**Background**

A subsea services contractor inspects and repairs wellheads and pipelines from its own ships. Its engineering department builds the vehicles that it operates. It needs a work-class underwater ROV: a tethered, remotely operated vehicle with two manipulator arms and a removable tooling skid. Pilots fly it from the ship for days at a time. They turn valves, hold tools and inject fluids, and often nudge steelwork on the way.

**Goals**

- Work in salt water down to 3,000 m; stand on deck from -10 to 45 °C.
- Carry two seven-function arms. Each lifts 122 kg at a reach of at least 1.7 m from its slew axis.
- Grip standard tool handles of 19 mm bar (ISO 13628-8) with at least 3 kN.
- If telemetry or power fails, the arms hold their pose, but the jaws can be pulled off what they hold.
- Hold station in a 2-knot current from ahead or abeam.
- Stay neutral in water with added tools that weigh up to 120 kg submerged.
- Bring at least 15 litres of injection fluid, and a powered hydraulic outlet for tools, on the skid.

**Constraints**

- The hangar takes 3.6 m length without the arms, 1.85 m width, and 3.0 m height with the skid on and over the lifting point.
- Mass in air with the skid: 5,000 kg at most.
- The crane lifts at one point, with a dynamic factor of 3.
- The existing tether is 30 mm in diameter. It delivers 3,000 V, with 164 kW for the main drives and a separate circuit for instruments, and carries optical fibre.
- Outer surfaces must take daily rubbing against steel.
- Volume: 20 vehicles a year.
- The maker is an aluminium fabrication and machine shop. Its router takes work up to about 1 m long.

## Design

**What the sea and the crane ask**

At 3,000 m the sea presses with about 30 MPa. A closed 75 mm square tube with 6 mm walls would see 30 × 63² / (2 × 6²) ≈ 1,650 MPa in its flat sides. So every box tube floods and vents through 10 mm holes, and oil-filled units are held 0.4 to 0.7 bar above the sea. Only the cans and the bought lamps, cameras and instruments stay dry.

The vehicle comes to an estimated 4,375 kg. At 3 g the crane pulls 4,375 × 3 × 9.81 = 129 kN through one point.

**Foam on top, machinery below**

Syntactic foam of 526 kg/m³ sits above the machinery, so the vehicle rights itself. Each cubic metre lifts about 499 kg net, and some 3.1 m³, skid floats included, carries the rest. The main block is 845 mm high. The bought modules are held by M16 tie rods.

Two 80 kg stacks of lead make the vehicle neutral. Submerged they weigh 160 × (1 - 1.025/11.34) ≈ 146 kg, and they come off as tools go on.

**One post between two frames**

Lifting by the upper frame alone would load its two middle beams with 64 kN each. As simply supported 75 mm solid bars, 940 mm long and loaded 25 mm either side of the middle, they would reach about 202 MPa. 6061-T6 yields near 240.

Instead a 100 × 70 mm post runs down through the foam and is bolted between a pair of solid beams in each frame. With equal shares of 32 kN, the upper beams see about 101 MPa and the lower ones 77. The only weld near the middle of these bars is that of a light hose rail, 75 mm off the middle of one upper beam, where the stress is 90 MPa. Keels and stringers have 10 mm walls, other main members 6 mm. Estimated weld stress stays under 116 MPa, which a proof lift must confirm. That is about where welded 6061-T6 yields, so the most stressed joints need thicker walls to leave a margin, at some cost in mass. Which ones, and how thick, has to be worked out for the frame as a whole, since a stiffer tube also draws load from its neighbours.

A 9.5 t lifting eye would fall short of the 13.1 t peak. The eye on the post is rated at 17 t, above even the 15 t of a 5,000 kg vehicle, and takes a 17 t shackle. The shackle's eyes, about 88 mm across, stand above the foam, 11 mm over the clevis and 31 mm from the tether. Four M16 bolts hold the clevis with 32 kN each: 205 MPa in shear, where A4-70 yields near 260.

The other frame members are sawn 6061-T6 tube, TIG-welded. Decks and gussets are laser-cut plate. At 20 vehicles a year, no special extrusion is needed.

**Eight thrusters, none along the keel**

Abeam, the vehicle without its arms shows about 6.8 m². At 2 knots (1.03 m/s) and a drag coefficient of 1.2, that is 4.4 kN. Two thrusters set across the keel would give 5.0 kN and leave little for tether drag. Four corner thrusters at 42° to the keel give 4 × 2.5 × sin 42° = 6.7 kN sideways and 7.4 kN ahead. Four more, canted 20° in wells through the foam, give 9.4 kN vertically. The 2.5 kN each, taken as equal ahead and in reverse, is an estimate.

Each 300 mm propeller needs about 68 N m at 1,500 rpm; its 32 cm³ piston motor gives 95. The blades turn with 2 mm of clearance in a polyethylene duct, itself turned on the lathe. Two taper roller bearings sit in a pod filled by the motor's leak oil. An A356 spider carries pod and duct. At 160 a year it is worth a sand pattern, so it has 1° of draft, and only hub, foot and screw faces are machined. Thrust on its 190 mm lever puts about 2.5 × 190 / 60 / 2 = 4 kN on each M12 foot bolt.

**Two power units share the load**

Two motors of 82 kW at the shaft share the tether's 164 kW. Each turns a pump of 200 L/min at 207 bar: 69 kW of oil. Taken as 90% efficient, the motors would then draw 164 / 0.9 = 182 kW. So a limiter in each pump holds its torque to 395 N m, which is 74 kW at the shaft and 82 kW from the tether, and leaves about 180 L/min at 207 bar.

A single large unit would strand the vehicle if it stopped; here both feed the thrusters' valve pack. Eight motors at 48 L/min ask for 384 L/min, and the two pumps give 360 at full pressure, so not all eight may reach full thrust together. The four that hold station take 192. Arms and tools draw on the starboard unit too, so they can't run hard at full thrust.

**Arms that hold without power**

With 122 kg at 1.7 m, the shoulder needs 122 × 9.81 × 1.58 = 1.89 kN m, plus about 0.3 for the arm itself. A motor like the wrist's, at 170 N m, would need a 13:1 reducer and a brake, both sealed. A cylinder on a lever needs neither, and its check valves hold the load.

The links add up to a reach of 1,900 mm, and I size the joints for 122 kg gripped 30 mm short of that.

| Joint | Bore, lever | Weakest torque in the swing | Needed |
|---|---|---|---|
| Shoulder | 63, 85 mm | 2.6 kN m | 2.45 kN m |
| Elbow | 63, 85 mm | 2.5 kN m | about 1.5 kN m |
| Wrist pitch | 50, 80 mm | 1.35 kN m | 0.88 kN m |
| Slew, yaw | 45, 80 mm | 1.04 kN m | 0.51 kN m, yaw |

The shoulder cylinder pushes 3,117 mm² × 20.7 MPa = 64.5 kN. On its 20 mm pin that is 103 MPa in double shear, and 129 MPa on the rod eye's 25 mm bush. Pins are 420 stainless at 35 HRC, nickel-plated, in PTFE-lined bushes.

Links are hard-anodised 6061-T6. The upper arm is two pocketed plates on a spine; forearm, pitch link and wrist yoke have features on too many sides for plate, so they are milled from billet.

**A jaw that can let go**

A 40/16 mm cylinder closes with 21.8 kN. Two cranks turn that into 21.8 / 2 × 24 / 65 = 4.0 kN at each finger, or 3.7 with the jaw almost shut. Follower links keep the fingers parallel up to 98 mm of opening. This cylinder alone has no check valve. A gerotor motor rolls the hand, and a lock valve on the arm's base holds it, apart from slow creep as the motor leaks.

**Dry cans and leads**

Two cans hold controls and supplies. With 200 mm outside and a 162 mm bore at the ends, the wall sees 2 × 30 × 100² / (100² - 81²) ≈ 175 MPa. Each lid carries its own electronics, and inside the can no wire runs between lids, so either lid draws out complete. Hoses run in P-clips under the upper frame. Thirteen hoses form one bundle along each arm's starboard side, with a bight at each joint.

**Skin that takes the rubbing**

Polyethylene strips 19 mm thick cover most outer corners and sides of the vehicle's frame, and the side rails of the skid. Those rails have 6 mm walls, as 4 mm would give the strips' M6 screws too little thread. The foam's skin lies flush with the frame's strips and would rub with them. So ten more strips, high on the foam's sides and stern, and two side panels of the same 19 mm polyethylene stand proud of it, on inserts bonded into the foam. The keel strips come in three lengths of 922 mm to suit the router. From 20 to -10 °C such a strip shrinks about 0.15 × 0.313 × 30 = 1.4 mm at its screws, and the aluminium under it 0.2; 12 mm holes around 9 mm sleeves allow a difference of 1.5. A 38 mm tube cage guards the cameras and lamps on the bow shelf; those that hang below it are exposed.

**Order of assembly and service**

1. Weld the frame.
2. Bolt in the lift post, power units, tanks and valve packs.
3. Fit bench-built thrusters, cans and arms, then lamps and cameras.
4. Pipe, wire, fill and bleed.
5. Lower the foam over the vertical thrusters, then add cage, panels and strips.
6. Hang the skid on four M16 bolts and trim in water.

Once their hoses are parted, a thruster comes off on four bolts and an arm on six.

**Check against the brief**

- Depth 3,000 m: to be pressure-tested.
- Salt water, for days at a time: two 3 kg zinc anodes protect the bare aluminium. How long they last has to be worked out, and an endurance run must show the wear of seals and hoses.
- Deck temperature: strips met by calculation, as they move 1.2 mm at -10 °C and 1.0 at 45 °C against 1.5 allowed; bought units to be tested.
- 122 kg at 1.7 m: the joints have the torque, even at 1.87 m; base and wrist are to be load-tested.
- 19 mm handles, 3 kN: met by calculation, 3.7 kN at the weakest.
- Arms hold, jaws release: provided by the valves; to be tested. A load in the jaws drops if pressure or telemetry fails. Loose loads go out on a lanyard to the frame, sized for that drop but with a link that parts under the tether's pull, or a jammed tool would hold the vehicle down; fixed handles get none, so the jaws still pull free. The link's strength has still to be worked out, between the jerk of the drop and the pull that the tether may take.
- 2-knot current: 6.7 kN against 4.4 kN abeam, and 7.4 kN against about 2.9 kN from ahead, on a full front of 1.66 × 2.7 m; to be tested with tether drag.
- Tools of 120 kg submerged: 142 kg on paper, as the eye, the skid's rails and the strips take about 4 of the lead's 146. Thicker walls and a bow guard will take more; to be tested when the vehicle is trimmed. Heavier tools need floats of their own.
- Injection fluid: met, 20 litres. Tool outlet: met, one pair of hoses, with six spare valves plugged.
- Size: met, about 3,250 × 1,662 × 2,695 mm over the tether's bend, but only with the arms slewed ahead and the skid's hanging tool hoses tucked in.
- Mass: 4,375 kg estimated; to be weighed.
- Lift at factor 3: met on paper for the eye and shackle, 17 t against a peak of 13.1 t. Not met for the frame, whose most stressed welds have no margin until their walls are thicker.
- Tether: met for 30 mm, 3,000 V and fibre. Power: not shown yet. The pumps' limiters hold the draw to 2 × 82 = 164 kW, which costs oil flow when everything runs hard, but that is all the tether gives. The motors' 90% is an assumption, so the draw is to be measured and the limiters set by it. Lamps, controls and instruments take up to 120 V × 25 A = 3 kW from the separate circuit, whose rating I must ask for.
- Rubbing: not met everywhere, and to be tested. Strips and side panels are replaceable, and keep flat steel alongside off the foam's skin and the skid's sides, though a corner or a pole can still reach the foam between them. The cage and the skid's ends and underside are bare aluminium and will wear. They need polyethylene too, and how to fix it to the cage's round tube and the skid's thin walls has to be worked out. The units below the bow shelf need a guard that clears the arms and the cameras' view. The dome camera must move first, as the port elbow reaches it when raised upright. The stern camera stands 3 mm beyond the strips there, so flat steel astern meets it first; it must be set further in.
- Router limit: met, 922 mm for the longest strip.
- Volume of 20 a year: suits these processes; not costed.

The arms have no position sensors, so pilots steer them by eye.

The model that follows doesn't yet have the thicker walls, the polyethylene on the cage and on the skid's ends and underside, the guard below the bow shelf or new places for the dome camera and the stern camera. All of them, the lanyard's link, the anodes' life and the rating of the separate circuit must be settled before I release it for building.

design.py (build123d, millimetres) builds the pieces and their assembly, and ends with product, the parts list, where each made piece names the folder of its shop programs. Part 1 of 5:

FILE: design.py
"""Work-class ROV for 3,000 m with two seven-function arms and a tooling skid. x is to port, y aft, z up."""

import math
from collections import defaultdict
from contextlib import contextmanager
from functools import cache

from build123d import *


UP, DOWN, PORT, STARBOARD, AFT, AHEAD = (0, 0, 1), (0, 0, -1), (1, 0, 0), (-1, 0, 0), (0, 1, 0), (0, -1, 0)
SIDES = (1, -1)
ON_BASE = (Align.CENTER, Align.CENTER, Align.MIN)
PITCH = {3: 0.5, 4: 0.7, 6: 1, 8: 1.25, 10: 1.5, 12: 1.75, 16: 2}  # ISO metric coarse
CLEAR = {3: 3.4, 4: 4.5, 6: 6.6, 8: 9, 10: 11, 12: 13.5, 16: 17.5}  # ISO 273 medium

# Stock: sections are width, height, wall
RAIL, BEAM, POST, SKID_TUBE = (75, 100, 6), (75, 75, 6), (50, 75, 6), (60, 60, 4)
KEEL, STRINGER = (*RAIL[:2], 10), (*BEAM[:2], 10)  # with the solid lift beams, they keep every weld under 116 MPa in a lift at 3 g
SKID_RAIL = (*SKID_TUBE[:2], 6)  # thick enough for the threads of its strips' screws
TUBE_CORNER = 3
PLATE, THIN_PLATE, SHEET = 12.7, 6.35, 3.04
STRIP_T, STRIP_W, STRIP_GAP = 19, 75, 4
STRIP_HOLE, STRIP_SINK = 12, (22, 8)  # a strip may grow or shrink 1.5 mm at each screw
STRIP_SLEEVE = (6.4, 9, 18, 1.6)  # bore, outside, flange and its thickness: the screw tightens on it, not on the plastic
FLOOD_D = 10  # every tube floods and vents at both ends, or the sea would crush it
FLOOD_INSET, RAIL_FLOOD_INSET = 25, 135  # clear of a tube's own welds, and on a rail clear of the posts and beams that meet it
SLEEVE = (25, 3.5)  # welded in wherever a bolt passes through a tube, and dressed flush
SKID_BOSS_D, GROMMET = 32, (58, 70, 78, 3)  # the grommet's bore, hole, flange and lip
SHAFT_FIT, SEAT_FIT = 0.02, 0.04  # interference of bearing rings on steel and in aluminium
EDGE_BREAK = 0.3  # at 45 degrees on the cut edges of plates and links that are too large to tumble

# Lower frame
HALF_WIDTH, LOWER_HALF = 812, 720  # over the frame's rub strips; those on the foam stand proud of them
LOWER_Z = 745
LOWER_TOP = LOWER_Z + RAIL[1]
DECK_Z = LOWER_TOP + PLATE
BOW_Y, STERN_Y, MIDSHIP = -81, 2660, 1200
RAIL_X = LOWER_HALF - STRIP_T - RAIL[0] / 2
RAIL_LENGTH, FLOOR_LENGTH = STERN_Y - BOW_Y, 2 * RAIL_X - RAIL[0]
LIFT_BAR = (100, 70, 1790)  # between two pairs of beams; the eye on it stands clear of the foam
LIFT_BEAM_YS = [MIDSHIP + end * (LIFT_BAR[1] + RAIL[0]) / 2 for end in SIDES]
LIFT_BOLT_X, GRIP_CHEEK = 25, 15
TETHER_D, TETHER_AT = 30, (-90, 0, -70)  # beside the lift post
SKID_BOLT_YS = (300, 1950)
DECK_HALF, DECK_EDGE = 646, 20
DECK_FLOOD_D = 130
DECK_FLOODS = [(side * x, y) for side in SIDES for x, y in ((270, 70), (110, 490), (235, 1460), (235, 1850), (235, 2050), (310, 2490))]
DECK_GROMMETS, EARTH_AT = ((270, 205), (0, 1850)), (-90, 2340)

# Upper frame and posts
FOAM_Z = 1700
UPPER_Z = FOAM_Z - BEAM[1]
UPPER_MID = FOAM_Z - BEAM[1] / 2
SIDE_X = HALF_WIDTH - STRIP_T - BEAM[0] / 2
STRINGER_X = 507.5
POST_YS = (135, 1400, 2412.5)
POST_FOOT_X, POST_HEAD_X = LOWER_HALF - STRIP_T - POST[0] / 2, HALF_WIDTH - STRIP_T - POST[0] / 2
POST_RISE = UPPER_Z - LOWER_TOP
POST_LEAN = math.degrees(math.atan2(POST_HEAD_X - POST_FOOT_X, POST_RISE))
POST_LENGTH = math.hypot(POST_HEAD_X - POST_FOOT_X, POST_RISE)
OUTRIGGER_LENGTH = SIDE_X - STRINGER_X
STEP_Z, STEP_REACH, NOSE_BEAM_Z = 1930, 310, 1950  # the stepped bow brackets
NOSE_BEAM_Y = -STEP_REACH - BEAM[0] / 2
SHELF_Z = NOSE_BEAM_Z + BEAM[1] + PLATE
GUSSET, SKID_GUSSET = 110, 280
NOSE_PAD, NOSE_PAD_SCREWS = 100, (-30, 6)

# Hose and cable clips
HOSE_CLIP, LEAD_CLIP, CLIP_W, CLIP_WALL, CLIP_TAB = 40, 25, 15, 2.8, 2.2  # bores; the band's width, band and liner, and both legs
CLIP_REACH = {d: d / 2 + 10 for d in (HOSE_CLIP, LEAD_CLIP)}  # from the bundle to the screw, which a straight key reaches past the loop
LANE_XS, LEAD_X = (425, 360), 200  # the hoses of the vertical and the corner thrusters, and the electric leads, run fore and aft here
CROSSING_YS = {"port fore vertical": 1430, "port fore corner": 1490, "starboard fore corner": 1550, "starboard fore vertical": 1610,
               "starboard aft vertical": 1670, "starboard aft corner": 1730, "port aft vertical": 1861}  # where each thruster's hoses pass under the port stringer
QUARTER_CLIP_Y, LEG_CLIP_Z, BOW_CLIP_X = 2080, 110, 90
HOSE_RAIL_X, HOSE_RAIL_W = -100, 50

# Foam: seven modules, which the foam's maker cures in blocks, machines to these shapes and sprays with a polyurethane skin
FOAM_H, FOAM_LENGTH, FOAM_SEAM, FOAM_EDGE_R = 845, 2400, 4, 14
FOAM_TOP = FOAM_Z + FOAM_H
FOAM_SPLIT_X = 200
FOAM_DENSITY = 526e-6  # g/mm3, with the skin
NOSE_PROFILE = [(145, FOAM_H), (-265, 660), (-265, 345), (-25, 345), (0, 320)]
NOSE_CHEEK_X, NOSE_ROOT_R = 255, 30  # where the cheek meets the front face
STERN_FOAM_HALF = 600
WELL_D, WELL_CANT, WELL_SLOPE, WELL_FOOT_X, WELL_HEAD_X = 430, 20, 22, 800, 445
WELL_YS = (MIDSHIP - 600, MIDSHIP + 600)
TIE_OFFSET, CENTRE_TIE_X, STERN_TIE_Y, TIE_HOLE, TIE_LENGTH = 430, 110, 2530, 20, 970
WASHER_D = 90
PANEL_W, PANEL_H, PANEL_HOLE_D, PANEL_HOLE_Y, PANEL_HOLE_Z = 590, 490, 55, 105, 272
PANEL_SCREWS = [(272, 36), (266, 230), (165, 415), (37, 470)]  # each side of the seam
PANEL_INSERT = 20  # depth of the M6 inserts that are bonded into the foam, for its panels and strips
FOAM_STRIP, FOAM_STRIP_Z, FOAM_STRIP_YS, FOAM_STRIP_X = 560, 750, (300, 864), 282  # length and height; their middles from midship, and at the stern from the centre line

# Bow cage
CAGE_D, CAGE_WALL, CAGE_BEND, COPE_BACK = 38, 3, 160, 10
CAGE_Y, CAGE_HALF, HOOP_XS = -548, 760, (-580, -255, 255, 580)
CAGE_RAIL_ZS = (2062, 2210, 2365)
CAGE_TOP = FOAM_TOP + THIN_PLATE + CAGE_D / 2
STAY_END_Y = 115
CAGE_FOOT_SCREWS = (-85, -50)
SHELF_OUTLINE = [(0, -520), (345, -520), (345, -430), (450, -430), (450, -490), (570, -490), (630, -385), (630, -300), (500, -170), (0, -170)]
SHELF_GROMMETS = ((270, -240), (-270, -240), (-84, -220))
STAND_LENGTH, STAND_W, STAND_HOLES = 220, 50, (55, 175)
LAMP_STAND, STERN_STAND, CAMERA_STAND = (338, -455), (135, 2610), (-150, -440)
TILT_DROP, TILT_HALF, PADDLE = 215, 72, 75

# Thrusters: z is along the shaft toward the duct, x toward the foot
DUCT_PROFILE = [(159, 0), (171, 0), (172.5, 1.5), (172.5, 25), (165, 148.5), (163.5, 150), (157.5, 150), (156, 148.5), (152, 110), (152, 40), (154, 14)]
DUCT_SCREW_R, DUCT_SCREW_ANGLES = 165.5, (90, 180, 270)
PROPELLER_D, PROPELLER_PITCH, HUB_D, HUB_Z = 300, 300, 66, (28, 88)
BLADE_SECTIONS = [(24, 58, 11), (65, 82, 8), (110, 112, 5.5), (156, 138, 3.5)]  # radius, chord, thickness
POD_D, POD_NOSE_D, POD_NOSE, POD_LENGTH, POD_SCREW_R = 96, 56, 23, 100, 38
POD_BACK = -PLATE - POD_LENGTH
POD_SEATS = (-25, -100)  # backs of the two outer rings
SHAFT_BEARING = (30, 55, 17, 13)  # taper roller 32006, in the pods and at the back of each wrist
FACE_SEAL = (28, 43, 40, 42.5, 10)  # EN 12756 size 28: shaft, seat, bellows, working length, and the seat's share of it
SEAT_RING = (45, 1, 2.8)  # the light spiral ring ahead of the seat: groove, thickness, radial wall
STUB_D, KEY, KEY_DEPTH = 22, (6, 6, 50), 3.5  # DIN 6885 A
POD_KEYS, POD_SHIM, POD_RING = (56, -131.5), (45, 55, 1), (58, 2)
MOTOR_LENGTH, MOTOR_FLANGE = 165, 12
G_HALF, G_QUARTER = (20.96, 1.814), (13.16, 1.337)  # ISO 228 threads, in ISO 1179 ports
SPIDER_BACK, SPIDER_DRAFT, CASTING_STOCK, CASTING_FILLET = -3, 1, 2.5, 6  # the mould parts at the back of the struts
SPIDER_HUB, SPIDER_RECESS, SPIDER_BORE = (115, -50), POD_D + 0.6, POD_NOSE_D + 0.1  # the hub's diameter and top
STRUT_T, STRUT_TIP_Z, STRUT_BOSS_D, DUCT_SCREW_GRIP = 10, -23, 18, 18  # the struts stand edge-on to the flow
WEB_T, WEB_YS = 12, (22, 36)  # two webs spread from the hub to the foot
FOOT_X, FOOT_T, FOOT_W, FOOT_LENGTH, FOOT_LAND_Y = 190, 14, 172, 150, 44.5
PAD, PAD_Z = (190, 100, 19), -100
FOOT_SHOULDER = PAD_Z + PAD[1] / 2 + 0.5
FOOT_BOLTS = [(side * 68, end * 30) for side in SIDES for end in SIDES]  # M12, from the middle of the pad
VECTOR_ANGLE = 42
CORNER_THRUSTERS = ((450, 246), (500, 2414))
CORNER_Z = UPPER_Z - PAD[2] - FOOT_X
VERTICAL_X, VERTICAL_Z = 579, 2201
LEG_LENGTH = 600

# Arms: each link's x runs from its pivot to the next
ARM_X, ARM_Y = 510, -130
KNUCKLE, UPPER_ARM, FOREARM, PITCH_LINK, HAND = 120, 680, 380, 290, 430
ARM_AXES = ("slew", "shoulder", "elbow", "pitch", "yaw")
ARM_RANGES = ((-60, 60), (-30, 90), (-120, 0), (-60, 60), (-60, 60))
ARM_POSES = {"port": (8, 50, -107, 36, -56), "starboard": (-55, 58, -82, -55, -55)}
ARM_ROLLS = {"port": 60, "starboard": 20}
PIVOT_D, ROD_PIN_D, JAW_PIN_D, JAW_W = 20, 16, 10, 40
PIN_PLAY, LEAD_IN = 0.08, 0.5  # the pins' plating takes half of the play
BUSH_D, BUSH_LENGTH, BUSH_FLANGE_D, BUSH_FLANGE = 23, 21.5, 30, 1.5
EYE_BUSHES = {PIVOT_D: (23, 25), ROD_PIN_D: (18, 20), JAW_PIN_D: (12, 15)}  # ISO 3547, in the cylinders' and jaw links' eyes, 130 MPa at most: outside, length
END_PLAY = 0.2  # each side
FORK_GAP, YAW_GAP, CHEEK = 88.9, 60, 19.05
TONGUE, YAW_TONGUE = (gap - 2 * (BUSH_FLANGE + END_PLAY) for gap in (FORK_GAP, YAW_GAP))
HORN_W, HORN_R, HORN_SLOT, HORN_FLOOR, HUB_R = 44, 20, 22, 18, 32
ROD_RELIEF = (-17, 2)  # end and floor of the deeper part of a horn's slot, where the rod lies at full stroke
BIG_HORN_R, BIG_SLOT, BIG_HUB_R = 24, 32, 42
CUTTER_R = 10
RECESS_D = 36  # round a sunk pin head
KNUCKLE_Z = (-117, 73)
BASE_Z = (KNUCKLE_Z[0] - BUSH_FLANGE - END_PLAY, KNUCKLE_Z[1] + BUSH_FLANGE + END_PLAY)  # between the base's plates
SHOULDER_Z = DECK_Z + CHEEK - BASE_Z[0]
SLEW_Z = BASE_Z[1] - YAW_GAP / 2
BASE_HALF, BASE_BOLTS = 136, [(x, y) for x in (-94, -200, -310) for y in (-116, 116)]  # a straight key reaches each from above
BASE_DOWEL, BASE_DOWELS = (10, 30), [(-147, 116), (-255, -116)]  # reamed through sole and deck together
BASE_WEB_X, BASE_CHEEK_X, BASE_END = (-320, -96), -62, -345
LOCK_VALVE, LOCK_VALVE_AT, LOCK_VALVE_SCREWS, LOCK_PORT = (80, 50, 30), (-20, -30), (-30, 30), (12, 37)  # on the base's back
LUG_TOP = SLEW_Z - YAW_GAP / 2
GRIPS = {"Slew pin": BASE_Z[1] - BASE_Z[0] + PLATE + CHEEK, "Pivot pin": FORK_GAP + 2 * CHEEK, "Anchor pin": TONGUE, "Horn pin": 68, "Rod pin": HORN_W, "Jaw pin": JAW_W}
PIN_DS = {**dict.fromkeys(GRIPS, PIVOT_D), "Rod pin": ROD_PIN_D, "Jaw pin": JAW_PIN_D}
PIN_HEAD, PIN_TAIL, PIN_FLOAT = 4, 5, 0.1
PIN_SHIMS, PIN_SHIM = {20: 28, 16: 22, 10: 16}, 0.5  # DIN 988, picked at assembly to leave that float
RINGS = {20: (19, 1.2, 2.2), 16: (15.2, 1, 1.7), 10: (9.6, 1, 1.2)}  # spiral rings in DIN 471 grooves: groove, thickness, radial wall
SPINE, SPINE_AT, SPINE_SCREWS = (440, FORK_GAP, 25.4), (340, 47), (-190, -65, 65, 190)
SPINE_DOWEL, SPINE_DOWELS = (8, 30), (-128, 128)  # reamed through cheeks and spine together, with mandrels in the pivots' holes
UPPER_OUTLINE = [(110, 64), (300, 80), (570, 64)], [(400, -88), (290, -92), (165, -160), (120, -150)]  # back, belly
UPPER_POCKETS = [(75, -62, 8), (122, -105, 22), (169, -120, 22), (216, -92, 22), (263, -62, 22), (325, -22, 22), (420, -52, 22), (467, -45, 22), (514, -38, 22), (561, -30, 22)]  # x, z from, z to
POCKET_W, POCKET_SLANT, POCKET_DEPTH = 36, 0.15, 11
FOREARM_W, HOOD_Z, TROUGH_X, TROUGH_Z, FORK_DEPTH = 150, 70, 128, 8, 62
HOOD_WINDOW = ((10, 32), (52, 68), 5)  # each side of the wide one: x, y, corner
LUG_R = 22
ARM_CLIPS = {"base": [(-200, 0)], "upper arm": [(240, 47), (440, 47)], "forearm": [(170, -31), (250, -31)], "pitch link": [(130, -20)]}  # their screws, on the roof, the right sides and the top
# Cylinders: bore, rod, barrel, closed length, stroke, tail eye's width, rod eye's width and radius, rod pin, nose to pin
BIG_RAM, SMALL_RAM = (63, 28, 75, 240, 152, 88, 31, 19, PIVOT_D, 30), (45, 20, 55, 225, 141, 59, 21, 16, ROD_PIN_D, 22)
PITCH_RAM = (50, 20, 58, *SMALL_RAM[3:])
RAM_NAMES = {BIG_RAM: "Large", SMALL_RAM: "Small", PITCH_RAM: "Pitch"}
RAM_BOSSES, RAM_BOSS_H = (60, 170), 43
SLEW_ANCHOR, SHOULDER_ANCHOR, ELBOW_ANCHOR, PITCH_ANCHOR, YAW_ANCHOR = (-290, 70), (313, -60), (365, -60), (93, 80), (13, 112)
BIG_LEVER, SMALL_LEVER = 85, 80
SLEW_HORN, SHOULDER_HORN, ELBOW_HORN, PITCH_HORN, YAW_HORN = (
    (lever * math.cos(math.radians(angle)), lever * math.sin(math.radians(angle)))
    for lever, angle in ((SMALL_LEVER, 84), (BIG_LEVER, -65), (BIG_LEVER, -29), (SMALL_LEVER, 82), (SMALL_LEVER, 76)))
GUARD_X, GUARD_W, GUARD_Z, GUARD_BEND = (36, 250), 96, 6, 4
GUARD_WINDOWS, GUARD_WINDOW = [(x, y) for x in (128, 205) for y in (-21, 21)], (36, 22, 6)

# Wrist and jaw: stations are measured from the yaw pivot
WRIST_D, WRIST_FLANGE, WRIST_END, YOKE_FLAT = 104, (48, 62), 215, 43
WRIST_SCREWS = [(y, z) for y in (-20, 20) for z in (-39, 39)]
GEROTOR_D, GEROTOR_END, GEROTOR_RING, PEG_Z = 72, 114, (62, 2), 22
WRIST_BEARING, WRIST_SEAL = (60, 85, 17, 14), (70, 90, 10)  # taper roller 32912 at the front, and DIN 3760
WRIST_SEATS, WRIST_NECK = (145, 186), 46  # backs of the outer rings: their load centres are 70 apart
WRIST_HEX, HEX_TURN, WRIST_STUB, WRIST_NUT_Z = 24, 45, (27.5, 84, 112), 121  # the stub's diameter, end and root
OIL_WAY_D, OIL_WAY_X = 6.5, 5
WRIST_PORTS = [(30, 101), (-30, 101), (30, 76), (-30, 76), (0, 88.5)]  # jaw, roll and case drain: angle from the right side, station
WRIST_PORT_THREAD, WRIST_PORT_R, WRIST_ADAPTER = (10, 1), GEROTOR_D / 2 - 1, (14, 19, 39)  # the adapter's shank and flats, neck, height
PALM_D, PALM_FLATS, PALM_Z = 96, 80, (218, 232)
PALM_SCREWS = [(y, z) for y in (-20, 20) for z in (-33, 33)]
JAW_RAM = (50, 50, 40, 16)  # case, length, bore, rod
JAW_SLOT, FINGER_SLOT, JAW_LINK_T, JAW_EYE_R = 19.6, 13, 19, 10
CRANK_PIVOT, FOLLOWER_OFFSET, JAW_LINK, TOE_ARM, TOE_R = (280, 38), (-14, 22), 65, 24, 9
CROSSHEAD, ROD_STUD, NOTCH_FLOOR, NOTCH_R = ((-31, 23), 18), (12, 13), 4.5, 6.5  # its ends from the notches, and its half width: 200 MPa in the ears
JAW_ANGLES, JAW_POSE = (-8, 38), 2
JAW_MID = sum(JAW_ANGLES) / 2
FINGER_FACE = CRANK_PIVOT[1] + JAW_LINK * math.sin(math.radians(JAW_ANGLES[0])) - 0.2
HANDLE_D = 19  # ISO 13628-8 tool handle

# Pressure cans
CAN_D, CAN_BORE, CAN_LENGTH, CAN_LID, CAN_SPIGOT = 200, 162, 400, 40, 18
CAN_X, CAN_Y, CAN_Z, HANGER_R = 668, 873, 1480, 125
CAN_SCREW_R, CAN_BOLTS, CAN_PACKING = 90.5, [(-38, 64), (38, 64)], 2.5
PLUG_X, PLUG_Z, HANGER_SLOT = 22, 32, (84, 18)  # four connectors in each lid; the slot's width, and the centre of its end
PLUG_THREAD, PLUG_STEM, PLUG_H = 16, 16, 45
CAN_RING, CAN_RING_Z = (154, 5), 9
CHASSIS, CHASSIS_Z, CHASSIS_FLANGE, CHASSIS_BEND, LID_SCREW_XS = (200, 104), -16, 26, 8, (-35, 35)
HEAT_SINK = (140, 100, 31.75)  # with the lid, 0.3 K/W to the sea: the supply's and the lamp switch's 110 W raise them by 33 K
BOARD, BOARD_AT, BOARD_HOLES, STANDOFFS = (150, 100, 1.6), 118, [(x, y) for x in (-70, 70) for y in (-45, 45)], (8, 20)
VALVE_PLUGS = [(30 * (k - 1.5), side * 40.5) for side in SIDES for k in range(4)]
SUPPLY_PLUG, BUS_PLUG = (-65, 7.5), (68.5, 7)
MODULE_X, MODULE_BODY, MODULE_SCREWS = 82, (84, 80, 36), (-48, 48)  # one on the heat sink, one under it

# Hydraulics and equipment
MANIFOLD, STATION_PITCH, STATIONS, PORT_ZS = (340, 150, 100), 36, 8, (30, 68)
STATION_XS = [STATION_PITCH * (k - (STATIONS - 1) / 2) for k in range(STATIONS)]
MANIFOLD_EAR, MANIFOLD_BOLT_X, BANK_SCREWS = 36, 188, [(x, y) for x in (-156, 156) for y in (-62, 62)]
BANK_MID_SCREWS, BANK_MID_GRIP = [(-72, -30), (72, -30)], 124
COMP_D, COMP_H, COMP_PORT_Z = 180, 360, 45
BANK_H, ADAPTER_H, FITTING_COLLAR, GLAND_H, GRIP_H = 175, 26, 3, 30, 160
OIL_BOXES = {"Transformer": (170, 160, 320), "Termination box": (160, 100, 240), "Gyro": (100, 80, 170), "Skid junction box": (190, 105, 110)}  # half width, half length, height
UNIT_FEET = {  # M12 bolts, in each unit's own coordinates
    "Pump motor": [(x, y) for x in (-195, 195) for y in (-250, 250)],
    "Transformer": [(x, y) for x in (-195, 195) for y in (-110, 110)],
    "Termination box": [(-185, 0), (185, 0)],
    "Oil filter": [(0, -85), (0, 85)],
    "Oil reservoir": [(-150, 0), (150, 0)],
    "Compensator": [(x, y) for x in (-78, 78) for y in (-78, 78)],
    "Gyro": [(-125, 0), (125, 0)],
    "Skid junction box": [(-215, 0), (215, 0)],
    "Trim weight": [(0, -150), (0, 150)],
    "Anode": [(0, -105), (0, 105)],
    "Valve manifold": [(-MANIFOLD_BOLT_X, 0), (MANIFOLD_BOLT_X, 0)],
    "Intervention pump": [(0, -MANIFOLD_BOLT_X), (0, MANIFOLD_BOLT_X)],
    "Fluid tank": [(0, -MANIFOLD_BOLT_X), (0, MANIFOLD_BOLT_X)],
}
DECK_UNITS = [  # name, x, y, turn. The trim lead makes the vehicle neutral, and comes off as tools go on
    ("Transformer", 0, 800, 0), ("Gyro", 0, 130, 0),
    *[(name, side * x, y, turn) for name, x, y, turn in (
        ("Pump motor", 235, 1950, 0), ("Oil reservoir", 235, 1120, 0), ("Trim weight", 555, 2195, 0), ("Oil filter", 520, 1010, 0), ("Anode", 590, 700, 0),
    ) for side in SIDES],
    ("Termination box", 0, 2500, 0), ("Compensator", 520, 1245, 0), ("Compensator", -520, 1245, 180), ("Compensator", -550, 1560, 180), ("Compensator", -550, 1835, 180),
]
VALVE_PACKS = {"port": (410, 495, 0), "starboard": (-410, 495, 0), "thrusters": (530, 1690, 90)}
PUMP_AXIS, PUMP_MOTOR, PUMP_SHAFT = 215, (340, 760), (31.75, 56, 7.94)  # SAE C keyed shaft: diameter, length, key
SUCTION_D, SUCTION_Z, SPIGOT, PUMP_PORT_YS = 50, 130, 45, (-105, -45)  # a hose slips over a spigot at each end; the pump's suction and pressure ports
SENSOR_SCREW_X = 72
SHELF_UNITS = [("Stills camera", 510, -400, 90), ("Sonar", 200, -420, 0), ("Strobe beacon", 250, -306, 0)]
DOME_AT, DOME_FEET = (430, -250), [(-38, -20), (38, -20)]
ALTIMETER_AT, DEPTH_AT = (-550, 2520), (0, 330)

# Skid
SKID_HALF, SKID_YS, WING_H, SKID_INNER_X = 794, (105, 865, 1610, 2230), 385, 345
SKID_X = SKID_HALF - SKID_TUBE[0] / 2
SKID_LENGTH, SKID_MID = SKID_YS[-1] - SKID_YS[0] + SKID_TUBE[0], (SKID_YS[0] + SKID_YS[-1]) / 2
TRAY_W, TRAY_X, TRAY_UNIT_YS = 320, 555, (485, 1920)
GRILLE, GRILLE_SLOT, GRILLE_PITCH = (630, 300), (36, 110), 56
SKID_SHELF = (280, 660)
FLOAT_W, FLOAT_H, FLOAT_TIE_YS = 800, 290, (100, 270)
FLOATS = ((620, 420), (1237.5, 670))  # middle, length


# ---------------------------------------------------------------- features

def polar(radius, angle):
    return radius * math.cos(math.radians(angle)), radius * math.sin(math.radians(angle))


def circle_of(radius, count, start=45):
    return [polar(radius, start + 360 * k / count) for k in range(count)]


def hole(at, way, d, depth):
    with Locations(Plane(at, z_dir=way)):
        Cylinder(d / 2, depth, align=ON_BASE, mode=Mode.SUBTRACT)


def lead_in(at, way, d):
    with Locations(Plane(at, z_dir=way)):
        Cone(d / 2 + LEAD_IN, d / 2, LEAD_IN, align=ON_BASE, mode=Mode.SUBTRACT)


def pin_hole(at, way, d, depth):
    hole(at, way, d, depth)
    lead_in(at, way, d)


def blind_hole(at, way, d, depth):
    hole(at, way, d, depth)
    with Locations(Plane(at, z_dir=way).offset(depth)):
        Cone(d / 2, 0, d / 2 / math.tan(math.radians(59)), align=ON_BASE, mode=Mode.SUBTRACT)


def blind_thread(at, way, d, depth):
    blind_hole(at, way, round(d - PITCH[d] + 0.01, 1), depth + 3 * PITCH[d])
    hole(at, way, d, depth)


def boss(at, way, d, length):
    with Locations(Plane(at, z_dir=way)):
        Cylinder(d / 2, length, align=ON_BASE)


def block(x, y, z, mode=Mode.ADD, radius=0):
    """A box between pairs of coordinates; its upright edges may be rounded."""
    with BuildSketch(Plane.XY.offset(z[0])) as plan:
        with Locations((sum(x) / 2, sum(y) / 2)):
            RectangleRounded(x[1] - x[0], y[1] - y[0], radius) if radius else Rectangle(x[1] - x[0], y[1] - y[0])
    extrude(plan.sketch, z[1] - z[0], mode=mode)


def turned(profile):
    with BuildSketch(Plane.XZ) as section:
        Polygon(*profile, align=None)
    revolve(section.sketch, Axis.Z)


def outline(*corners):
    """A closed outline. A corner is (u, v), (u, v, radius) if rounded, or (u, v, radius, "hub") where it wraps a circle, anticlockwise."""
    def tangent(a, b):
        ra, rb = (c[2] if len(c) == 4 else 0 for c in (a, b))
        run = Vector(*b[:2]) - Vector(*a[:2])
        normal = run.normalized().rotate(Axis.Z, -math.degrees(math.acos((ra - rb) / run.length)))
        return Vector(*a[:2]) + normal * ra, Vector(*b[:2]) + normal * rb

    sides = [tangent(a, b) for a, b in zip(corners, corners[1:] + corners[:1])]
    with BuildSketch() as shape:
        with BuildLine():
            for k, (start, end) in enumerate(sides):
                if len(corners[k]) == 4:
                    TangentArc(sides[k - 1][1], start, tangent=sides[k - 1][1] - sides[k - 1][0])
                Line(start, end)
        make_face()
        for corner in corners:
            if len(corner) == 3:
                fillet(shape.vertices().sort_by_distance((*corner[:2], 0))[0], corner[2])
    return shape.sketch


def hub(centre, radius):
    return (*centre, radius, "hub")


def across(sketch, y0, y1, mode=Mode.ADD):
    """Extrudes a side view (x, z) from y0 to y1."""
    extrude(Plane.XZ.offset(-y0) * sketch, y1 - y0, dir=AFT, mode=mode)


def upward(sketch, z0, z1, mode=Mode.ADD):
    extrude(Plane.XY.offset(z0) * sketch, z1 - z0, dir=UP, mode=mode)


def mirrored(half):
    """Completes half an outline that starts and ends on the centre line."""
    return [*half[1:-1], *[(-p[0], *p[1:]) for p in half[-2:0:-1]]]


def plate(sketch, holes=(), thickness=PLATE, pins=()):
    with BuildPart() as part:
        upward(sketch, 0, thickness)
        for d in sorted({size for _, _, size in holes}):
            with Locations(*[(x, y) for x, y, size in holes if size == d]):
                Cylinder(d / 2, thickness, align=ON_BASE, mode=Mode.SUBTRACT)
        for x, y, d in pins:
            pin_hole((x, y, thickness), DOWN, d, thickness)
    return part.part


def member(section, length, bolts=(), studs=(), clips=(), top_clips=(), sleeve_d=SLEEVE[0], mitres=(0, 0), inset=FLOOD_INSET):
    """Box tube along x. The sleeves of bolts pass down through it; studs are M6 in the -y wall, clips in the bottom, top_clips in the top."""
    w, h, wall = section
    lean = [math.tan(math.radians(m)) * w / 2 for m in mitres]
    with BuildPart() as tube:
        with BuildSketch(Plane.YZ):
            RectangleRounded(w, h, TUBE_CORNER)
            Rectangle(w - 2 * wall, h - 2 * wall, mode=Mode.SUBTRACT)
        extrude(amount=length, both=True)
        ends = outline((-length / 2 - lean[0], -w / 2), (length / 2 - lean[1], -w / 2), (length / 2 + lean[1], w / 2), (-length / 2 + lean[0], w / 2))
        upward(ends, -h, h, Mode.INTERSECT)
        for end in SIDES:  # a drain in the bottom, and a vent just under the top, where no deck or foam lies on it
            hole((end * (length / 2 - inset), 0, -h / 2), UP, FLOOD_D, wall)
            hole((end * (length / 2 - inset), w / 2, (h - FLOOD_D) / 2 - wall - 1), AHEAD, FLOOD_D, wall)
        for x in bolts:
            hole((x, 0, h / 2), DOWN, sleeve_d, h)
        for x in studs:
            hole((x, -w / 2, 0), AFT, 6, wall)
        for x, y in clips:
            hole((x, y, -h / 2), UP, 6, wall)
        for x, y in top_clips:
            hole((x, y, h / 2), DOWN, 6, wall)
    return tube.part


def solid_member(section, length, clips):
    """Bar along x that the lift post's bolts cross; nothing is welded to its middle."""
    w, h, _ = section
    with BuildPart() as bar:
        with BuildSketch(Plane.YZ):
            RectangleRounded(w, h, TUBE_CORNER)
        extrude(amount=length / 2, both=True)
        for x in LIFT_BOLTS:
            hole((x, -w / 2, 0), AFT, CLEAR[16], w)
        for x, y in clips:
            blind_thread((x, y, -h / 2), UP, 6, 12)
    return bar.part


def spread(length, count, margin=50):
    return [(length / 2 - margin) * (2 * k / (count - 1) - 1) for k in range(count)]


def strip(length, screws, width=STRIP_W):
    """Rub strip along x, with recessed M6 screws from -y."""
    with BuildPart() as bar:
        with BuildSketch(Plane.YZ):
            RectangleRounded(STRIP_T, width, TUBE_CORNER)
        extrude(amount=length / 2, both=True)
        with Locations(Plane.XZ.offset(STRIP_T / 2)):
            with Locations(*[(x, 0) for x in screws]):
                CounterBoreHole(STRIP_HOLE / 2, STRIP_SINK[0] / 2, STRIP_SINK[1])
    return bar.part


# ---------------------------------------------------------------- frame

WELL_BEAM_YS = [y + end * (WELL_D + BEAM[0]) / 2 for y in WELL_YS for end in (-1, 1)] + [POST_YS[-1]]
SIDE_BAYS = {"Fore": (BEAM[0], WELL_BEAM_YS[0] - BEAM[0] / 2), "Middle": (WELL_BEAM_YS[1] + BEAM[0] / 2, WELL_BEAM_YS[2] - BEAM[0] / 2), "Aft": (WELL_BEAM_YS[3] + BEAM[0] / 2, WELL_BEAM_YS[4] - BEAM[0] / 2)}
BAY = {name: b - a for name, (a, b) in SIDE_BAYS.items()}
STRINGER_LENGTH, STRINGER_MID = STERN_Y - 2 * BEAM[0], STERN_Y / 2
SIDE_TIE_YS = [y + end * TIE_OFFSET for y in WELL_YS for end in (-1, 1)]
STEP_POST_LENGTH = STEP_Z - UPPER_Z
BOW_BEAM_LENGTH, STERN_BEAM_LENGTH = 2 * SIDE_X + BEAM[0], 2 * POST_FOOT_X + POST[0]
NOSE_BEAM_LENGTH = BOW_BEAM_LENGTH - 2 * THIN_PLATE
HOSE_RAIL_YS = (LIFT_BEAM_YS[0] + BEAM[0] / 2, WELL_YS[1] - BEAM[0] / 2)
LIFT_BOLTS = (-LIFT_BOLT_X, LIFT_BOLT_X)
SLEEVES = {  # places along each tube
    "Floor beam": (-SKID_INNER_X, SKID_INNER_X), "Cross beam": (-CENTRE_TIE_X, CENTRE_TIE_X),
    "Stringer": [y - STRINGER_MID for y in (*SIDE_TIE_YS, STERN_TIE_Y)],
    "Nose beam": [side * x for side in SIDES for x in (SENSOR_SCREW_X, *[CAGE_HALF + x for x in CAGE_FOOT_SCREWS])],
    "Skid top rail": [y - SKID_MID for y in (*SKID_BOLT_YS, FLOATS[0][0], *[FLOATS[1][0] + y for y in FLOAT_TIE_YS])],
}
LANE_SCREWS = [(side * (x - CLIP_REACH[HOSE_CLIP]), 0) for side in SIDES for x in LANE_XS]
LEAD_SCREWS, BOW_SCREWS = ([(side * (x - CLIP_REACH[LEAD_CLIP]), 0) for side in SIDES] for x in (LEAD_X, BOW_CLIP_X))
CROSSING_SCREWS = [y + CLIP_REACH[HOSE_CLIP] for y in CROSSING_YS.values()]
HOSE_RAIL_SCREWS = [y - CLIP_REACH[HOSE_CLIP] for name, y in CROSSING_YS.items() if "starboard" in name]
KEEL_RUN, END_RUN = (RAIL_LENGTH + 2 * STRIP_T) / 3, FLOOR_LENGTH / 2 + RAIL[0]  # the lower strips are laid in lengths that the router takes
SKID_RUN = SKID_LENGTH / 3
STRIP_PLACES = {"Keel strip": (-KEEL_RUN, 0, KEEL_RUN), "End strip": (-END_RUN / 2, END_RUN / 2), "Skid strip": (-SKID_RUN, 0, SKID_RUN)}
STRIP_SCREWS = {
    "Keel strip": spread(KEEL_RUN, 2, 150), "End strip": spread(END_RUN, 2, 150), "Post strip": spread(POST_LENGTH, 2, 130),
    "Fore strip": spread(BAY["Fore"], 2), "Middle strip": spread(BAY["Middle"], 2), "Aft strip": spread(BAY["Aft"], 2),
    "Step strip": spread(STEP_POST_LENGTH, 2), "Brow strip": spread(STEP_REACH, 2), "Nose pad": NOSE_PAD_SCREWS,
    "Skid strip": spread(SKID_RUN, 2, 150), "Foam strip": spread(FOAM_STRIP, 2),
}
STRIP_LENGTHS = {
    "Keel strip": KEEL_RUN - STRIP_GAP, "End strip": END_RUN - STRIP_GAP, "Post strip": POST_LENGTH - 24,
    **{f"{name} strip": length + 2 * BEAM[0] for name, length in BAY.items()}, "Step strip": STEP_POST_LENGTH, "Brow strip": STEP_REACH, "Nose pad": NOSE_PAD,
    "Skid strip": SKID_RUN - STRIP_GAP, "Foam strip": FOAM_STRIP,
}


def strip_studs(name):
    return [middle + x for middle in STRIP_PLACES[name] for x in STRIP_SCREWS[name]]


def make_keel_rail():
    return member(KEEL, RAIL_LENGTH, studs=strip_studs("Keel strip"), inset=RAIL_FLOOD_INSET)


def make_end_beam():
    return member(RAIL, FLOOR_LENGTH, studs=strip_studs("End strip"))


def make_floor_beam():
    return member(RAIL, FLOOR_LENGTH, bolts=SLEEVES["Floor beam"], sleeve_d=SKID_BOSS_D)


def make_lift_beam():
    return solid_member(RAIL, FLOOR_LENGTH, ())


def make_post():
    return member(POST, POST_LENGTH, studs=STRIP_SCREWS["Post strip"], mitres=(-POST_LEAN, -POST_LEAN))


def make_stern_post():
    return member(POST, POST_RISE)


def make_bow_beam():
    return member(BEAM, BOW_BEAM_LENGTH, clips=BOW_SCREWS, inset=RAIL_FLOOD_INSET)


def make_stern_beam():
    return member(BEAM, STERN_BEAM_LENGTH, inset=STERN_BEAM_LENGTH / 2 - STRINGER_X + BEAM[0])


def make_stringer():
    clips = [(y - STRINGER_MID, 0) for y in (*CROSSING_SCREWS, QUARTER_CLIP_Y)]
    return member(STRINGER, STRINGER_LENGTH, bolts=SLEEVES["Stringer"], clips=clips)


def make_cross_beam():
    return member(BEAM, 2 * STRINGER_X - BEAM[0], bolts=SLEEVES["Cross beam"], clips=LANE_SCREWS[1::2] + LEAD_SCREWS)


def make_upper_lift_beam():
    return solid_member(BEAM, 2 * STRINGER_X - BEAM[0], LANE_SCREWS)


def make_hose_rail():
    half, (fore, aft) = HOSE_RAIL_W / 2, HOSE_RAIL_YS
    screws = [(0, y, 6) for y in HOSE_RAIL_SCREWS]
    return plate(outline((-half, fore), (half, fore), (half, aft), (-half, aft)), screws)


def make_outrigger():
    return member(BEAM, OUTRIGGER_LENGTH)


def make_fore_rail():
    return member(BEAM, BAY["Fore"], studs=STRIP_SCREWS["Fore strip"])


def make_middle_rail():
    return member(BEAM, BAY["Middle"], studs=STRIP_SCREWS["Middle strip"])


def make_aft_rail():
    return member(BEAM, BAY["Aft"], studs=STRIP_SCREWS["Aft strip"])


def make_step_post():
    return member(BEAM, STEP_POST_LENGTH, studs=STRIP_SCREWS["Step strip"])


def make_brow_rail():
    return member(BEAM, STEP_REACH, studs=STRIP_SCREWS["Brow strip"])


def make_nose_beam():
    return member(BEAM, NOSE_BEAM_LENGTH, bolts=SLEEVES["Nose beam"], inset=RAIL_FLOOD_INSET)


def make_thruster_leg():
    return member(POST, LEG_LENGTH, top_clips=[(LEG_CLIP_Z, 0)], mitres=(-WELL_CANT, 0))


def sleeve(length):
    with BuildPart() as spacer:
        Cylinder(SLEEVE[0] / 2, length)
        Cylinder(SLEEVE[0] / 2 - SLEEVE[1], length, mode=Mode.SUBTRACT)
    return spacer.part


def make_beam_sleeve():
    return sleeve(BEAM[1])


def make_skid_sleeve():
    return sleeve(SKID_TUBE[1])


def make_tapped_boss():
    with BuildPart() as bar:
        Cylinder(SLEEVE[0] / 2, BEAM[1])
        blind_thread((0, 0, BEAM[1] / 2), DOWN, 10, 22)
        blind_thread((0, 0, -BEAM[1] / 2), UP, 8, 16)
    return bar.part


def make_skid_boss():
    with BuildPart() as bar:
        Cylinder(SKID_BOSS_D / 2, RAIL[1])
        blind_thread((0, 0, -RAIL[1] / 2), UP, 16, 45)
    return bar.part


def end_cap(section, holes=(), thickness=SHEET):
    with BuildSketch() as square:
        RectangleRounded(*section[:2], TUBE_CORNER)
    return plate(square.sketch, holes, thickness)


def make_nose_cap():
    return end_cap(BEAM, [(x + (NOSE_PAD - BEAM[1]) / 2, 0, 6) for x in NOSE_PAD_SCREWS], THIN_PLATE)


def make_beam_cap():
    return end_cap(BEAM)


def make_skid_cap():
    return end_cap(SKID_TUBE)


def make_keel_strip():
    return strip(STRIP_LENGTHS["Keel strip"], STRIP_SCREWS["Keel strip"])


def make_end_strip():
    return strip(STRIP_LENGTHS["End strip"], STRIP_SCREWS["End strip"])


def make_post_strip():
    return strip(STRIP_LENGTHS["Post strip"], STRIP_SCREWS["Post strip"])


def make_fore_strip():
    return strip(STRIP_LENGTHS["Fore strip"], STRIP_SCREWS["Fore strip"])


def make_middle_strip():
    return strip(STRIP_LENGTHS["Middle strip"], STRIP_SCREWS["Middle strip"])


def make_aft_strip():
    return strip(STRIP_LENGTHS["Aft strip"], STRIP_SCREWS["Aft strip"])


def make_step_strip():
    return strip(STRIP_LENGTHS["Step strip"], STRIP_SCREWS["Step strip"])


def make_brow_strip():
    return strip(STRIP_LENGTHS["Brow strip"], STRIP_SCREWS["Brow strip"])


def make_nose_pad():
    return strip(STRIP_LENGTHS["Nose pad"], STRIP_SCREWS["Nose pad"])


def make_skid_strip():
    return strip(STRIP_LENGTHS["Skid strip"], STRIP_SCREWS["Skid strip"], SKID_RAIL[1])


def make_foam_strip():
    return strip(STRIP_LENGTHS["Foam strip"], STRIP_SCREWS["Foam strip"])


def seat(x, y, turn=0, z=DECK_Z):
    return Pos(x, y, z) * Rot(0, 0, turn)


def arm_base(side):
    return seat(side * ARM_X, ARM_Y, -90, SHOULDER_Z)


def pattern(place, points, d):
    return [(*tuple((place * Pos(*p)).position)[:2], d) for p in points]


SENSOR_FEET = [(-SENSOR_SCREW_X, 0), (SENSOR_SCREW_X, 0)]


def make_deck():
    holes = [(*ALTIMETER_AT, 48), (*EARTH_AT, 8)] + [(*at, DECK_FLOOD_D) for at in DECK_FLOODS] + [(*at, GROMMET[1]) for at in DECK_GROMMETS]
    for name, *where in DECK_UNITS + [("Valve manifold", *where) for where in VALVE_PACKS.values()]:
        holes += pattern(seat(*where), UNIT_FEET[name], 12)
    for side in SIDES:
        holes += pattern(arm_base(side), BASE_BOLTS, 12) + pattern(arm_base(side), BASE_DOWELS, BASE_DOWEL[0])
    for where in (ALTIMETER_AT, DEPTH_AT):
        holes += pattern(seat(*where), SENSOR_FEET, 8)
    with BuildSketch() as plan:
        with Locations((0, (BOW_Y + STERN_Y) / 2)):
            RectangleRounded(2 * DECK_HALF, RAIL_LENGTH - 2 * DECK_EDGE, 10)
        with Locations((0, MIDSHIP)):
            RectangleRounded(LIFT_BAR[0] + 20, LIFT_BAR[1] + 20, 8, mode=Mode.SUBTRACT)
    return plate(plan.sketch, holes)


def make_shelf():
    holes = pattern(seat(*DOME_AT), DOME_FEET, 8) + [(*at, GROMMET[1]) for at in SHELF_GROMMETS]
    for _, *where in SHELF_UNITS:
        holes += pattern(seat(*where), SENSOR_FEET, 8)
    return plate(outline(*[(*p, 10) for p in mirrored(SHELF_OUTLINE)]), holes)


def gusset(leg):
    return plate(outline((12, 0), (leg, 0), (leg, 12), (12, leg), (0, leg), (0, 12)), thickness=THIN_PLATE)


def make_gusset():
    return gusset(GUSSET)


def make_thruster_pad():
    with BuildPart() as pad:
        Box(*PAD, align=ON_BASE)
        for at in FOOT_BOLTS:
            hole((*at, 0), UP, 12, PAD[2])
    return pad.part


def make_lamp_stand():
    return plate(outline((0, -STAND_W / 2), (STAND_LENGTH, -STAND_W / 2, 15), (STAND_LENGTH, STAND_W / 2, 15), (0, STAND_W / 2)), [(x, 0, CLEAR[8]) for x in STAND_HOLES])


def make_can_hanger():
    rise = UPPER_Z - CAN_Z
    shape = outline(hub((0, 0), HANGER_R), (HANGER_R - 20, rise), (-HANGER_R + 5, rise))
    with BuildSketch() as fork:  # the can goes up into it with its connectors fitted
        add(shape)
        with Locations((0, HANGER_SLOT[1] - HANGER_R / 2)):
            SlotCenterToCenter(HANGER_R, HANGER_SLOT[0], rotation=90, mode=Mode.SUBTRACT)
    return plate(fork.sketch, [(*at, CLEAR[12]) for at in CAN_BOLTS])


LIFT_FOOT_Z = LOWER_Z + 10
LIFT_ZS = (LOWER_Z + RAIL[1] / 2, UPPER_MID)
GRIP_Z = LIFT_FOOT_Z + LIFT_BAR[2] - LIFT_BAR[0] / 2


def make_lift_post():
    _, thick, _ = LIFT_BAR
    with BuildPart() as post:
        Box(*LIFT_BAR, align=ON_BASE)
        for z in (*LIFT_ZS, GRIP_Z):
            for x in LIFT_BOLTS:
                hole((x, -thick / 2, z - LIFT_FOOT_Z), AFT, 16, thick)
    return post.part


# ---------------------------------------------------------------- foam

def foam_side(nose):
    """A port side module from y = 0 to the seam, with the thruster well."""
    seam = MIDSHIP - FOAM_SEAM / 2
    profile = [*NOSE_PROFILE[:3], *[(*corner, NOSE_ROOT_R) for corner in NOSE_PROFILE[3:]]] if nose else [(0, FOAM_H)]
    with BuildPart() as module:
        extrude(Plane.YZ.offset(FOAM_SPLIT_X) * outline((0, 0), (seam, 0), (seam, FOAM_H), *profile), HALF_WIDTH - FOAM_SPLIT_X, dir=PORT)
        if nose:  # the cameras' bay between the cheeks
            upward(outline((0, NOSE_CHEEK_X), (0, -2 * NOSE_CHEEK_X), (3 * NOSE_CHEEK_X, -2 * NOSE_CHEEK_X)), -1, FOAM_H + 1, Mode.SUBTRACT)
        for z in (-10, FOAM_H + 10):
            outer = WELL_FOOT_X - z * math.tan(math.radians(WELL_SLOPE))
            with BuildSketch(Plane.XY.offset(z)):
                with Locations(((outer + WELL_HEAD_X) / 2, WELL_YS[0])):
                    SlotCenterToCenter(outer - WELL_HEAD_X, WELL_D)
        loft(ruled=True, mode=Mode.SUBTRACT)
        fillet(outside_edges(module.part), FOAM_EDGE_R)
    return module.part


def outside_edges(solid):
    faces_at = defaultdict(list)
    for face in solid.faces():
        for edge in face.edges():
            faces_at[edge].append(face)
    edges = []
    for edge, faces in faces_at.items():
        a, b = faces[0].normal_at(edge @ 0.5), faces[-1].normal_at(edge @ 0.5)
        if a.dot(b) < 0.999 and not solid.is_inside(edge @ 0.5 + (a - b).normalized()):
            edges.append(edge)
    return edges


def foam_block(plan, height, plane=Plane.XY):
    with BuildPart() as module:
        with BuildSketch(plane):
            Polygon(*plan, align=None)
        extrude(amount=height, dir=plane.z_dir)
        fillet(module.edges(), FOAM_EDGE_R)
    return module.part


def rectangle(w, length):
    return [(-w / 2, -length / 2), (w / 2, -length / 2), (w / 2, length / 2), (-w / 2, length / 2)]


SIDE_TIES = [(STRINGER_X, y) for y in SIDE_TIE_YS[:2]]
STERN_FOAM_Y = FOAM_LENGTH + FOAM_SEAM
LIFT_ROOM = 110  # each side of the lift post, for the shackle and a spanner
FOAM_TIES = {
    "port bow": SIDE_TIES, "starboard quarter": SIDE_TIES,  # a quarter is turned end for end
    "starboard bow": [(-x, y) for x, y in SIDE_TIES], "port quarter": [(-x, y) for x, y in SIDE_TIES],
    "centre": [(side * CENTRE_TIE_X, 0) for side in SIDES], "stern": [(side * STRINGER_X, STERN_TIE_Y) for side in SIDES],
    "short": [(side * SKID_INNER_X, 0) for side in SIDES], "long": [(side * SKID_INNER_X, y) for side in SIDES for y in FLOAT_TIE_YS],
}


@cache
def foam(kind):
    if kind in ("port bow", "starboard quarter"):
        return foam_side(kind == "port bow")
    if kind in ("starboard bow", "port quarter"):
        return foam({"starboard bow": "port bow", "port quarter": "starboard quarter"}[kind]).mirror(Plane.YZ)
    if kind == "centre":
        return foam_block([(x, y - LIFT_ROOM / 2) for x, y in rectangle(2 * (FOAM_SPLIT_X - FOAM_SEAM), MIDSHIP - LIFT_ROOM)], FOAM_H)
    if kind == "stern":
        wide = HALF_WIDTH - 30
        return foam_block(mirrored([(0, 0), (wide, STERN_FOAM_Y), (wide, STERN_FOAM_Y + 40), (STERN_FOAM_HALF, STERN_Y), (0, 0)]), FOAM_H)
    if kind == "short":
        return foam_block(rectangle(FLOAT_W, FLOATS[0][1]), FLOAT_H)
    half, cut = FLOATS[1][1] / 2, SKID_GUSSET + 12  # its corner is cut away for the gussets
    return foam_block([(cut - FLOAT_H - half, 0), (half, 0), (half, FLOAT_H), (cut - half, FLOAT_H)], FLOAT_W, Plane.YZ.offset(-FLOAT_W / 2))


def panel_inserts(kind):
    """From where to where they run, in a side or the stern module."""
    side, along = math.copysign(1, FOAM_TIES[kind][0][0]), STRIP_SCREWS["Foam strip"]
    if kind == "stern":
        return [[(end * FOAM_STRIP_X + x, y, FOAM_STRIP_Z) for y in (STERN_Y, STERN_Y - PANEL_INSERT)] for end in SIDES for x in along]
    screws = PANEL_SCREWS + [(middle + x, FOAM_STRIP_Z) for middle in FOAM_STRIP_YS for x in along]
    return [[(side * x, MIDSHIP - y, z) for x in (HALF_WIDTH, HALF_WIDTH - PANEL_INSERT)] for y, z in screws if " " in kind]


@cache
def make_foam_module(kind):
    with BuildPart() as module:
        add(foam(kind))
        for x, y in FOAM_TIES[kind]:
            hole((x, y, -1), UP, TIE_HOLE, FOAM_H + 2)
        for mouth, end in panel_inserts(kind):
            hole(mouth, Vector(end) - Vector(mouth), 6, PANEL_INSERT)
    return module.part


def make_foam_washer():
    with BuildSketch() as disc:
        Circle(WASHER_D / 2)
    return plate(disc.sketch, [(0, 0, CLEAR[16])], THIN_PLATE)

def make_side_panel():
    half = PANEL_W / 2
    shape = outline((-half, 8, 8), (half, 8, 8), hub((0, PANEL_H - half), half))
    screws = [(side * y, z) for side in SIDES for y, z in PANEL_SCREWS]
    blank = plate(shape, [(*at, STRIP_HOLE) for at in screws] + [(side * PANEL_HOLE_Y, PANEL_HOLE_Z, PANEL_HOLE_D) for side in SIDES], STRIP_T)
    with BuildPart() as panel:
        add(blank)
        for at in screws:
            hole((*at, STRIP_T), DOWN, *STRIP_SINK)
    return panel.part


# ---------------------------------------------------------------- bow cage

HOOP_RISE = CAGE_TOP - SHELF_Z
HOOP_REACH = NOSE_BEAM_Y - CAGE_Y
CAGE_SPANS = {
    "Cage front rail": HOOP_XS[3] - HOOP_XS[2], "Cage centre rail": 2 * HOOP_XS[2], "Cage side rail": math.hypot(CAGE_HALF - HOOP_XS[3], HOOP_REACH),
    "Cage post": CAGE_RAIL_ZS[2] - CAGE_RAIL_ZS[0], "Cage stay": STAY_END_Y - NOSE_BEAM_Y,
}


def cage_tube(corners, copes, floods):
    """Tube through corners (x, z), coped where it meets a tube that runs along y, with flood holes right through it along y."""
    with BuildPart() as tube:
        with BuildLine(Plane.XZ) as path:
            FilletPolyline(*corners, radius=CAGE_BEND) if len(corners) > 2 else Line(*corners)
        with BuildSketch(Plane((corners[0][0], 0, corners[0][1]))):
            Circle(CAGE_D / 2)
            Circle(CAGE_D / 2 - CAGE_WALL, mode=Mode.SUBTRACT)
        sweep(path=path.line)
        for x, z in copes:
            hole((x, -CAGE_D, z), AFT, CAGE_D, 2 * CAGE_D)
        for x, z in floods:
            hole((x, CAGE_D / 2, z), AHEAD, FLOOD_D, CAGE_D)
    return tube.part


def cage_rail(name):
    span = CAGE_SPANS[name]
    return cage_tube([(0, COPE_BACK), (0, span - COPE_BACK)], [(0, 0), (0, span)], [(0, CAGE_D), (0, span - CAGE_D)])


def make_cage_arch():
    return cage_tube([(-CAGE_HALF, 0), (-CAGE_HALF, HOOP_RISE), (CAGE_HALF, HOOP_RISE), (CAGE_HALF, 0)], [], [(-CAGE_HALF, CAGE_D / 2), (0, HOOP_RISE), (CAGE_HALF, CAGE_D / 2)])


def make_cage_hoop():
    return cage_tube([(0, 0), (0, HOOP_RISE), (HOOP_REACH - COPE_BACK, HOOP_RISE)], [(HOOP_REACH, HOOP_RISE)], [(HOOP_REACH - 34, HOOP_RISE)])


def make_cage_front_rail():
    return cage_rail("Cage front rail")


def make_cage_centre_rail():
    return cage_rail("Cage centre rail")


def make_cage_side_rail():
    return cage_rail("Cage side rail")


def make_cage_post():
    return cage_rail("Cage post")


def make_cage_stay():
    return cage_tube([(0, COPE_BACK), (0, CAGE_SPANS["Cage stay"])], [(0, 0)], [])


def make_cage_foot():
    half = BEAM[0] / 2 - TUBE_CORNER
    return plate(outline((-105, -half, 8), (30, -half, 8), (30, half, 8), (-105, half, 8)), [(x, 0, CLEAR[10]) for x in CAGE_FOOT_SCREWS])


def make_stay_foot():
    return plate(outline(hub((0, 0), WASHER_D / 2), (-35, -110, 10), (35, -110, 10)), [(0, 0, CLEAR[16])], THIN_PLATE)


# ---------------------------------------------------------------- thruster

POD_SCREWS = circle_of(POD_SCREW_R, 4)
DUCT_SCREWS = [polar(DUCT_SCREW_R, angle) for angle in DUCT_SCREW_ANGLES]


def make_duct():
    with BuildPart() as duct:
        turned(DUCT_PROFILE)
        for x, y in DUCT_SCREWS:
            blind_thread((x, y, 0), UP, 6, 26)
    return duct.part


def spider_casting():
    """The cross as it leaves the sand, with stock on the faces that are machined."""
    (hub_d, hub_top), end, lean = SPIDER_HUB, -FOOT_LENGTH - CASTING_STOCK, math.tan(math.radians(SPIDER_DRAFT))
    depth, floor = SPIDER_BACK - end, -PLATE - CASTING_STOCK
    inner, outer = FOOT_X - FOOT_T - CASTING_STOCK - lean * depth, FOOT_X + CASTING_STOCK + lean * depth
    with BuildSketch() as plan:
        Circle(hub_d / 2)
        with PolarLocations(DUCT_SCREW_R, len(DUCT_SCREWS), DUCT_SCREW_ANGLES[0], DUCT_SCREW_ANGLES[-1]):
            Circle(STRUT_BOSS_D / 2)
            Rectangle(DUCT_SCREW_R, STRUT_T, align=(Align.MAX, Align.CENTER))
        for side in SIDES:
            root, tip = (hub_d / 2 - 2 * WEB_T, side * WEB_YS[0]), (inner + 2, side * WEB_YS[1])
            add(outline(*[(x, y + edge * WEB_T / 2) for (x, y), edge in ((root, -1), (tip, -1), (tip, 1), (root, 1))]))
        add(outline(*[(x, y, CASTING_FILLET) for x, y in ((inner, -FOOT_W / 2), (outer, -FOOT_W / 2), (outer, FOOT_W / 2), (inner, FOOT_W / 2))]))
        corners = [v for v in plan.vertices() if abs(Vector(v).length - hub_d / 2) < 0.01 or abs(v.X - inner) < 0.01 and abs(v.Y) < WEB_YS[1] + WEB_T or 150 < Vector(v).length < DUCT_SCREW_R]
        fillet(corners, CASTING_FILLET)
    with BuildPart() as heights:
        turned([(0, 0), (outer, 0), (outer, STRUT_TIP_Z), (DUCT_SCREW_R - STRUT_BOSS_D, STRUT_TIP_Z), (hub_d / 2 + CASTING_FILLET, hub_top), (0, hub_top)])
        across(outline((2 * STRUT_T, 0), (outer + 1, 0), (outer + 1, end), (inner - CASTING_FILLET, end), (hub_d / 2, hub_top), (2 * STRUT_T, hub_top)), -FOOT_W / 2 - 1, FOOT_W / 2 + 1)
    with BuildPart() as walls:
        extrude(Face(plan.face().outer_wire()), depth, dir=UP, taper=SPIDER_DRAFT)
    window = Face(plan.face().inner_wires()[0].offset_2d(lean * depth))
    with BuildPart() as casting:
        add(walls.part.mirror(Plane.XY.offset(SPIDER_BACK / 2)))
        extrude(Plane.XY.offset(end) * window, depth, dir=UP, taper=SPIDER_DRAFT, mode=Mode.SUBTRACT)
        add(heights.part, mode=Mode.INTERSECT)
        for (x, y), d in [((0, 0), hub_d), *[(at, STRUT_BOSS_D) for at in DUCT_SCREWS]]:
            with Locations((x, y, SPIDER_BACK)):
                Cone(d / 2, d / 2 - 0.3, CASTING_STOCK - SPIDER_BACK, align=ON_BASE)
        pocket, eye = SPIDER_RECESS / 2 - CASTING_STOCK, SPIDER_BORE / 2 - CASTING_STOCK
        with BuildSketch(Plane.XZ) as cup:
            add(outline((0, CASTING_STOCK), (0, hub_top), (pocket, hub_top), (pocket - 1.2, floor, CASTING_FILLET), (eye, floor), (eye - 0.4, SPIDER_BACK), (eye, CASTING_STOCK)))
        revolve(cup.sketch, Axis.Z, mode=Mode.SUBTRACT)
    return casting.part


def foot_lands():
    """Where the foot is milled, seen along the shaft: its sole, and under the heads of each pair of bolts."""
    reach = FOOT_W / 2 + 2 * CUTTER_R
    with BuildSketch() as lands:
        with Locations((FOOT_X + CUTTER_R, 0)):
            SlotOverall(2 * reach, 2 * CUTTER_R, rotation=90)
        with Locations(*[(FOOT_X - FOOT_T - CUTTER_R, side * (reach + FOOT_LAND_Y) / 2) for side in SIDES]):
            SlotOverall(reach - FOOT_LAND_Y, 2 * CUTTER_R, rotation=90)
    return lands.sketch
